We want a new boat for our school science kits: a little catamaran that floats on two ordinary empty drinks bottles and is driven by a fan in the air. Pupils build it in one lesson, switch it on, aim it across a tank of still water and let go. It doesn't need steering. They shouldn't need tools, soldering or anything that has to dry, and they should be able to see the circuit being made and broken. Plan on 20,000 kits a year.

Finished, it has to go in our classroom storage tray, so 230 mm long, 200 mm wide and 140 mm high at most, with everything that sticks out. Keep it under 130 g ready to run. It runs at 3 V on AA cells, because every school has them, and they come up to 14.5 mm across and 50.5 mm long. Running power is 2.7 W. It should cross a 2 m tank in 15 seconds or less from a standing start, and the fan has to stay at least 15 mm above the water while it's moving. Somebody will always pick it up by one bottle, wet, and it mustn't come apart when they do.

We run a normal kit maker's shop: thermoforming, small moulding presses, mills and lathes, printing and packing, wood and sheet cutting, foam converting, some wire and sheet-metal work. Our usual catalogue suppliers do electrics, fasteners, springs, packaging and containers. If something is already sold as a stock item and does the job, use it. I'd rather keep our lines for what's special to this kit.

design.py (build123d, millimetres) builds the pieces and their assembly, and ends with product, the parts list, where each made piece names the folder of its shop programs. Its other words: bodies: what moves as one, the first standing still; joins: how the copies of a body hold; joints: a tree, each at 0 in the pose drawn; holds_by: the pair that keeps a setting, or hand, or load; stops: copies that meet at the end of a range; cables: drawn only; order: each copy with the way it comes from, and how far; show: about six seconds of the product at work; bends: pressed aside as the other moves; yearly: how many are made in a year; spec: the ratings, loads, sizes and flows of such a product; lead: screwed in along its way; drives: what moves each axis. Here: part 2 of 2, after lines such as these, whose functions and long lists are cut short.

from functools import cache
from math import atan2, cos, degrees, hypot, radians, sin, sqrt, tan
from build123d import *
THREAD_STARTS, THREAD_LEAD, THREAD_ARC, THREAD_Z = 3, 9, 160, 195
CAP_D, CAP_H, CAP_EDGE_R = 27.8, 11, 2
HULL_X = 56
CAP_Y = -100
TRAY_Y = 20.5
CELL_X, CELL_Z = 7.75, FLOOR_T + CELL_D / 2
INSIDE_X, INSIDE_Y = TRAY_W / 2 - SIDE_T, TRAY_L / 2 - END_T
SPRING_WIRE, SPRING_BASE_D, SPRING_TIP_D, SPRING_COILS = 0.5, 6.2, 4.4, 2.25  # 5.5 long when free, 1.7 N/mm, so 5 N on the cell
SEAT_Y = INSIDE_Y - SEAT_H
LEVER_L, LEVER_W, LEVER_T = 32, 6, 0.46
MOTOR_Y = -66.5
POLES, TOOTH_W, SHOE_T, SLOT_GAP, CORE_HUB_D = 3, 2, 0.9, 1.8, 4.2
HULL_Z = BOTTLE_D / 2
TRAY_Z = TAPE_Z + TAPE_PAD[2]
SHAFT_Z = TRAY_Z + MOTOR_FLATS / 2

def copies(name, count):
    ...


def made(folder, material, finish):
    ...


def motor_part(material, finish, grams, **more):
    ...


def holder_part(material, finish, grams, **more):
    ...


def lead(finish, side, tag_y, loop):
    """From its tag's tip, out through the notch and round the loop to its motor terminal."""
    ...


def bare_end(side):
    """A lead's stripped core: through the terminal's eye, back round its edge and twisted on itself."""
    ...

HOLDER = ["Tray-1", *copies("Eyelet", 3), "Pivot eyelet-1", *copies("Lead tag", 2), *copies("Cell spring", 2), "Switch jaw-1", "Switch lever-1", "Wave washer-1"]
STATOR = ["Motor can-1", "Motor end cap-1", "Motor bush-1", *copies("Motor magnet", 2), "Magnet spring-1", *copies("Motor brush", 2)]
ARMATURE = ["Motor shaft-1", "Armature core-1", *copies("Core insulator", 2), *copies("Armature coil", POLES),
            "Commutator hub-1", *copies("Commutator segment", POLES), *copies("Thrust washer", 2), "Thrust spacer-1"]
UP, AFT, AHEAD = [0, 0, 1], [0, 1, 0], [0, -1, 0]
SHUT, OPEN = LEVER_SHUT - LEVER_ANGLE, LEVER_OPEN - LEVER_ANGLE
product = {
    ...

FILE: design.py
    "pieces": {
        "Bottle": {"bought": "500 ml still-water bottle, stretch-blown PET, 26/22 three-start neck", "material": "PET", "finish": "clear", "grams": 12.5},
        "Cap": {"bought": "26/22 three-start bottle cap with plug seal", "material": "HDPE", "finish": "white plastic", "grams": 1.4},
        "Hull pad": made("hull_pad", "foam", "clear"),
        "Cross stick": made("cross_stick", "maple", "maple"),  # routed from maple veneer
        "Deck pad": made("deck_pad", "foam", "black rubber"),
        "Deck": made("deck", "plywood", "plywood"),
        "Holder pad": made("tape_pad", "foam", "white plastic"),
        "Motor pad": made("tape_pad", "foam", "white plastic"),
        "Propeller": made("propeller", "ABS", "#e2302a plastic"),
        "Tray": holder_part("ABS", "black plastic", 5),
        "Eyelet": holder_part("brass C260", "brass", 0.15),
        "Pivot eyelet": holder_part("brass C260", "brass", 0.25),
        "Lead tag": holder_part("brass C260", "brass", 0.15),
        "Switch jaw": holder_part("phosphor bronze", "phosphor bronze", 0.23, flexible=True),
        "Switch lever": holder_part("phosphor bronze", "phosphor bronze", 0.78),
        "Cell spring": holder_part("spring steel", "nickel", 0.09),
        "Wave washer": holder_part("spring steel", "nickel", 0.02, flexible=True),
        "Cell": {"bought": "CELL AA", "finish": "#f08c28 paint", "grams": 23},
        "Motor can": motor_part("steel DC01", "zinc steel", 6),
        "Motor end cap": motor_part("PA6", "black plastic", 1),
        "Motor bush": motor_part("sintered bronze", "bronze", 0.2),
        "Motor magnet": motor_part("ferrite", "dark grey paint", 2.2),
        "Magnet spring": motor_part("spring steel", "steel", 0.1, flexible=True),
        "Motor brush": motor_part("phosphor bronze", "copper", 0.03, flexible=True),
        "Motor shaft": motor_part("stainless steel 420", "steel", 0.95),
        "Armature core": motor_part("electrical steel M400-50A", "steel", 3.4),
        "Core insulator": motor_part("PA6", "white plastic", 0.04),
        "Armature coil": motor_part("copper", "copper", 0.5),
        "Commutator hub": motor_part("PA6", "white plastic", 0.07),
        "Commutator segment": motor_part("copper", "copper", 0.05),
        "Thrust washer": motor_part("phenolic laminate", "brown plastic", 0.004),  # insulating: the rear one lies on the ends of all three segments
        "Thrust spacer": motor_part("brass C260", "brass", 0.1),
    },
    "bodies": {"frame": ["Deck-1"], "propeller": ["Propeller-1", *ARMATURE], "lever": ["Switch lever-1"]},
    "joins": [
        *[[f"Cap-{k}", f"Bottle-{k}", "press"] for k in (1, 2)],  # screwed on until its top seals on the rim; the press is only its plug lip
        # Every glue joint is the tape's own adhesive. Each hull is bonded over 400 mm2, which bears 0.07 MPa when the boat is lifted by that hull.
        *[[f"Hull pad-{k + 1}", other, "glue"] for k in range(4) for other in (f"Bottle-{k % 2 + 1}", f"Cross stick-{k // 2 + 1}")],
        *[[f"Deck pad-{k}", other, "glue"] for k in (1, 2) for other in (f"Cross stick-{k}", "Deck-1")],
        *[[pad, other, "glue"] for pad in copies("Holder pad", 2) for other in ("Deck-1", "Tray-1")],
        ["Motor pad-1", "Deck-1", "glue"], ["Motor pad-1", "Motor can-1", "glue"],
        *[[eyelet, "Tray-1", "stake"] for eyelet in (*copies("Eyelet", 3), "Pivot eyelet-1")],
        ["Eyelet-1", "Lead tag-1", "stake"], ["Eyelet-2", "Cell spring-2", "stake"], ["Eyelet-3", "Cell spring-1", "stake"],  # the springs' eyes clamp Lead tag-2 and the jaw
        *[[cell, "Tray-1", "snap"] for cell in copies("Cell", 2)],
        ["Propeller-1", "Motor shaft-1", "press"],  # on three crush ribs
    ],
    "joints": [
        {"name": "propeller", "type": "hinge", "on": "frame", "moves": "propeller", "at": [0, MOTOR_Y, SHAFT_Z], "axis": AHEAD},
        {"name": "switch", "type": "hinge", "on": "frame", "moves": "lever", "at": [CELL_X, TRAY_Y + INSIDE_Y - LEVER_T / 2, TRAY_Z + CELL_Z], "axis": AFT,
         "range": [SHUT, OPEN], "holds_by": ["Wave washer-1", "Switch lever-1"]},
    ],
    "stops": [{"joint": "switch", "at": at, "between": ["Switch lever-1", "Tray-1"]} for at in (SHUT, OPEN)],
    "bends": [["Switch jaw-1", "Switch lever-1"], ["Wave washer-1", "Switch lever-1"],  # the washer stays squeezed at every angle
              *[[brush, segment] for brush in copies("Motor brush", 2) for segment in copies("Commutator segment", POLES)]],
    # Direct drive: on fresh cells motor and propeller settle at 6,400 rpm and 1.3 mN m, which pulls 0.11 N, caps first.
    # The boat floats 13 deep, its caps down by 4 degrees at rest and by 5.5 under way.
    "drives": [{"joint": "propeller", "by": ["Motor can-1", "Motor shaft-1"], "rated": 0.0013, "peak": 0.0035, "speed": 38400, "brake": False}],
    # One rail: two AA cells in series, 3 V, 0.9 A running and 2.1 A stalled at most, on 26 AWG leads; no driver, fuse or sensor.
    # Cell-1 plus > Eyelet-1 > Lead tag-1 > red lead > Motor brush-1 > armature > Motor brush-2 > black lead > Lead tag-2 > Cell spring-2 > Cell-2 minus;
    # Cell-2 plus > Pivot eyelet-1 > Wave washer-1 > Switch lever-1 > Switch jaw-1 > Cell spring-1 > Cell-1 minus. Lifting the lever by 6 degrees breaks the loop and stops the motor.
    "cables": [  # the holder's own leads, soldered to its tags
        lead("#c83232 plastic", -1, SPRING_WIRE - SEAT_Y, [
            ([0, -19, 77], [0.4, -0.7, 0.6]), ([4, -22, 88], [0.15, -0.1, 1]), ([7, -25, 111], [0.2, -0.2, 1]),
            ([14, -32, 121.5], [0.6, -0.8, 0]), ([15.5, -42, 112], [-0.3, -0.3, -1]), ([5.5, -44, 97], [-1, 0, -0.8])]),
        lead("black plastic", 1, -SEAT_Y, [
            ([5, -24, 75], [0.5, -1, 0]), ([27, -45, 77.5], [1, -0.7, 0.4]), ([41, -51, 93], [0, 0, 1]),
            ([33, -48, 102], [-1, 0.3, 0]), ([18, -45, 97], [-1, 0.1, -0.5])]),
        bare_end(-1), bare_end(1),
    ],
    "order": [
        {"group": "drive", "steps": [
            {"put": STATOR + ARMATURE},
            {"put": ["Propeller-1"], "from": AHEAD, "travel": 15},  # with the shaft's tail on the bench
        ]},
        {"put": copies("Bottle", 2)},
        *[{"put": [cap], "from": AHEAD, "travel": CAP_H + 1, "lead": THREAD_LEAD, "at": [x, CAP_Y, HULL_Z]} for cap, x in zip(copies("Cap", 2), (-HULL_X, HULL_X))],
        {"put": copies("Hull pad", 4), "from": UP, "travel": 15},
        {"put": copies("Cross stick", 2), "from": UP, "travel": 20},
        {"put": copies("Deck pad", 2), "from": UP, "travel": 15},
        {"put": ["Deck-1"], "from": UP, "travel": 20},
        {"put": [*copies("Holder pad", 2), "Motor pad-1"], "from": UP, "travel": 15},
        {"put": HOLDER, "from": UP, "travel": 30},
        {"put": ["@drive"], "from": UP, "travel": 50},
        {"put": copies("Cell", 2), "from": UP, "travel": 25},  # flat end first, against its spring
    ],
    "show": [
        {"move": {"switch": 75}, "seconds": 0.7},
        {"move": {"switch": SHUT}, "seconds": 0.8},
        {"move": {"propeller": 2880}, "seconds": 3.5, "steady": True},
        {"move": {"switch": 0, "propeller": 3240}, "seconds": 1},
    ],
    "spec": {"size": [205, 180, 120], "volts": 3, "watts": 2.7,
             "grams": 117},
}
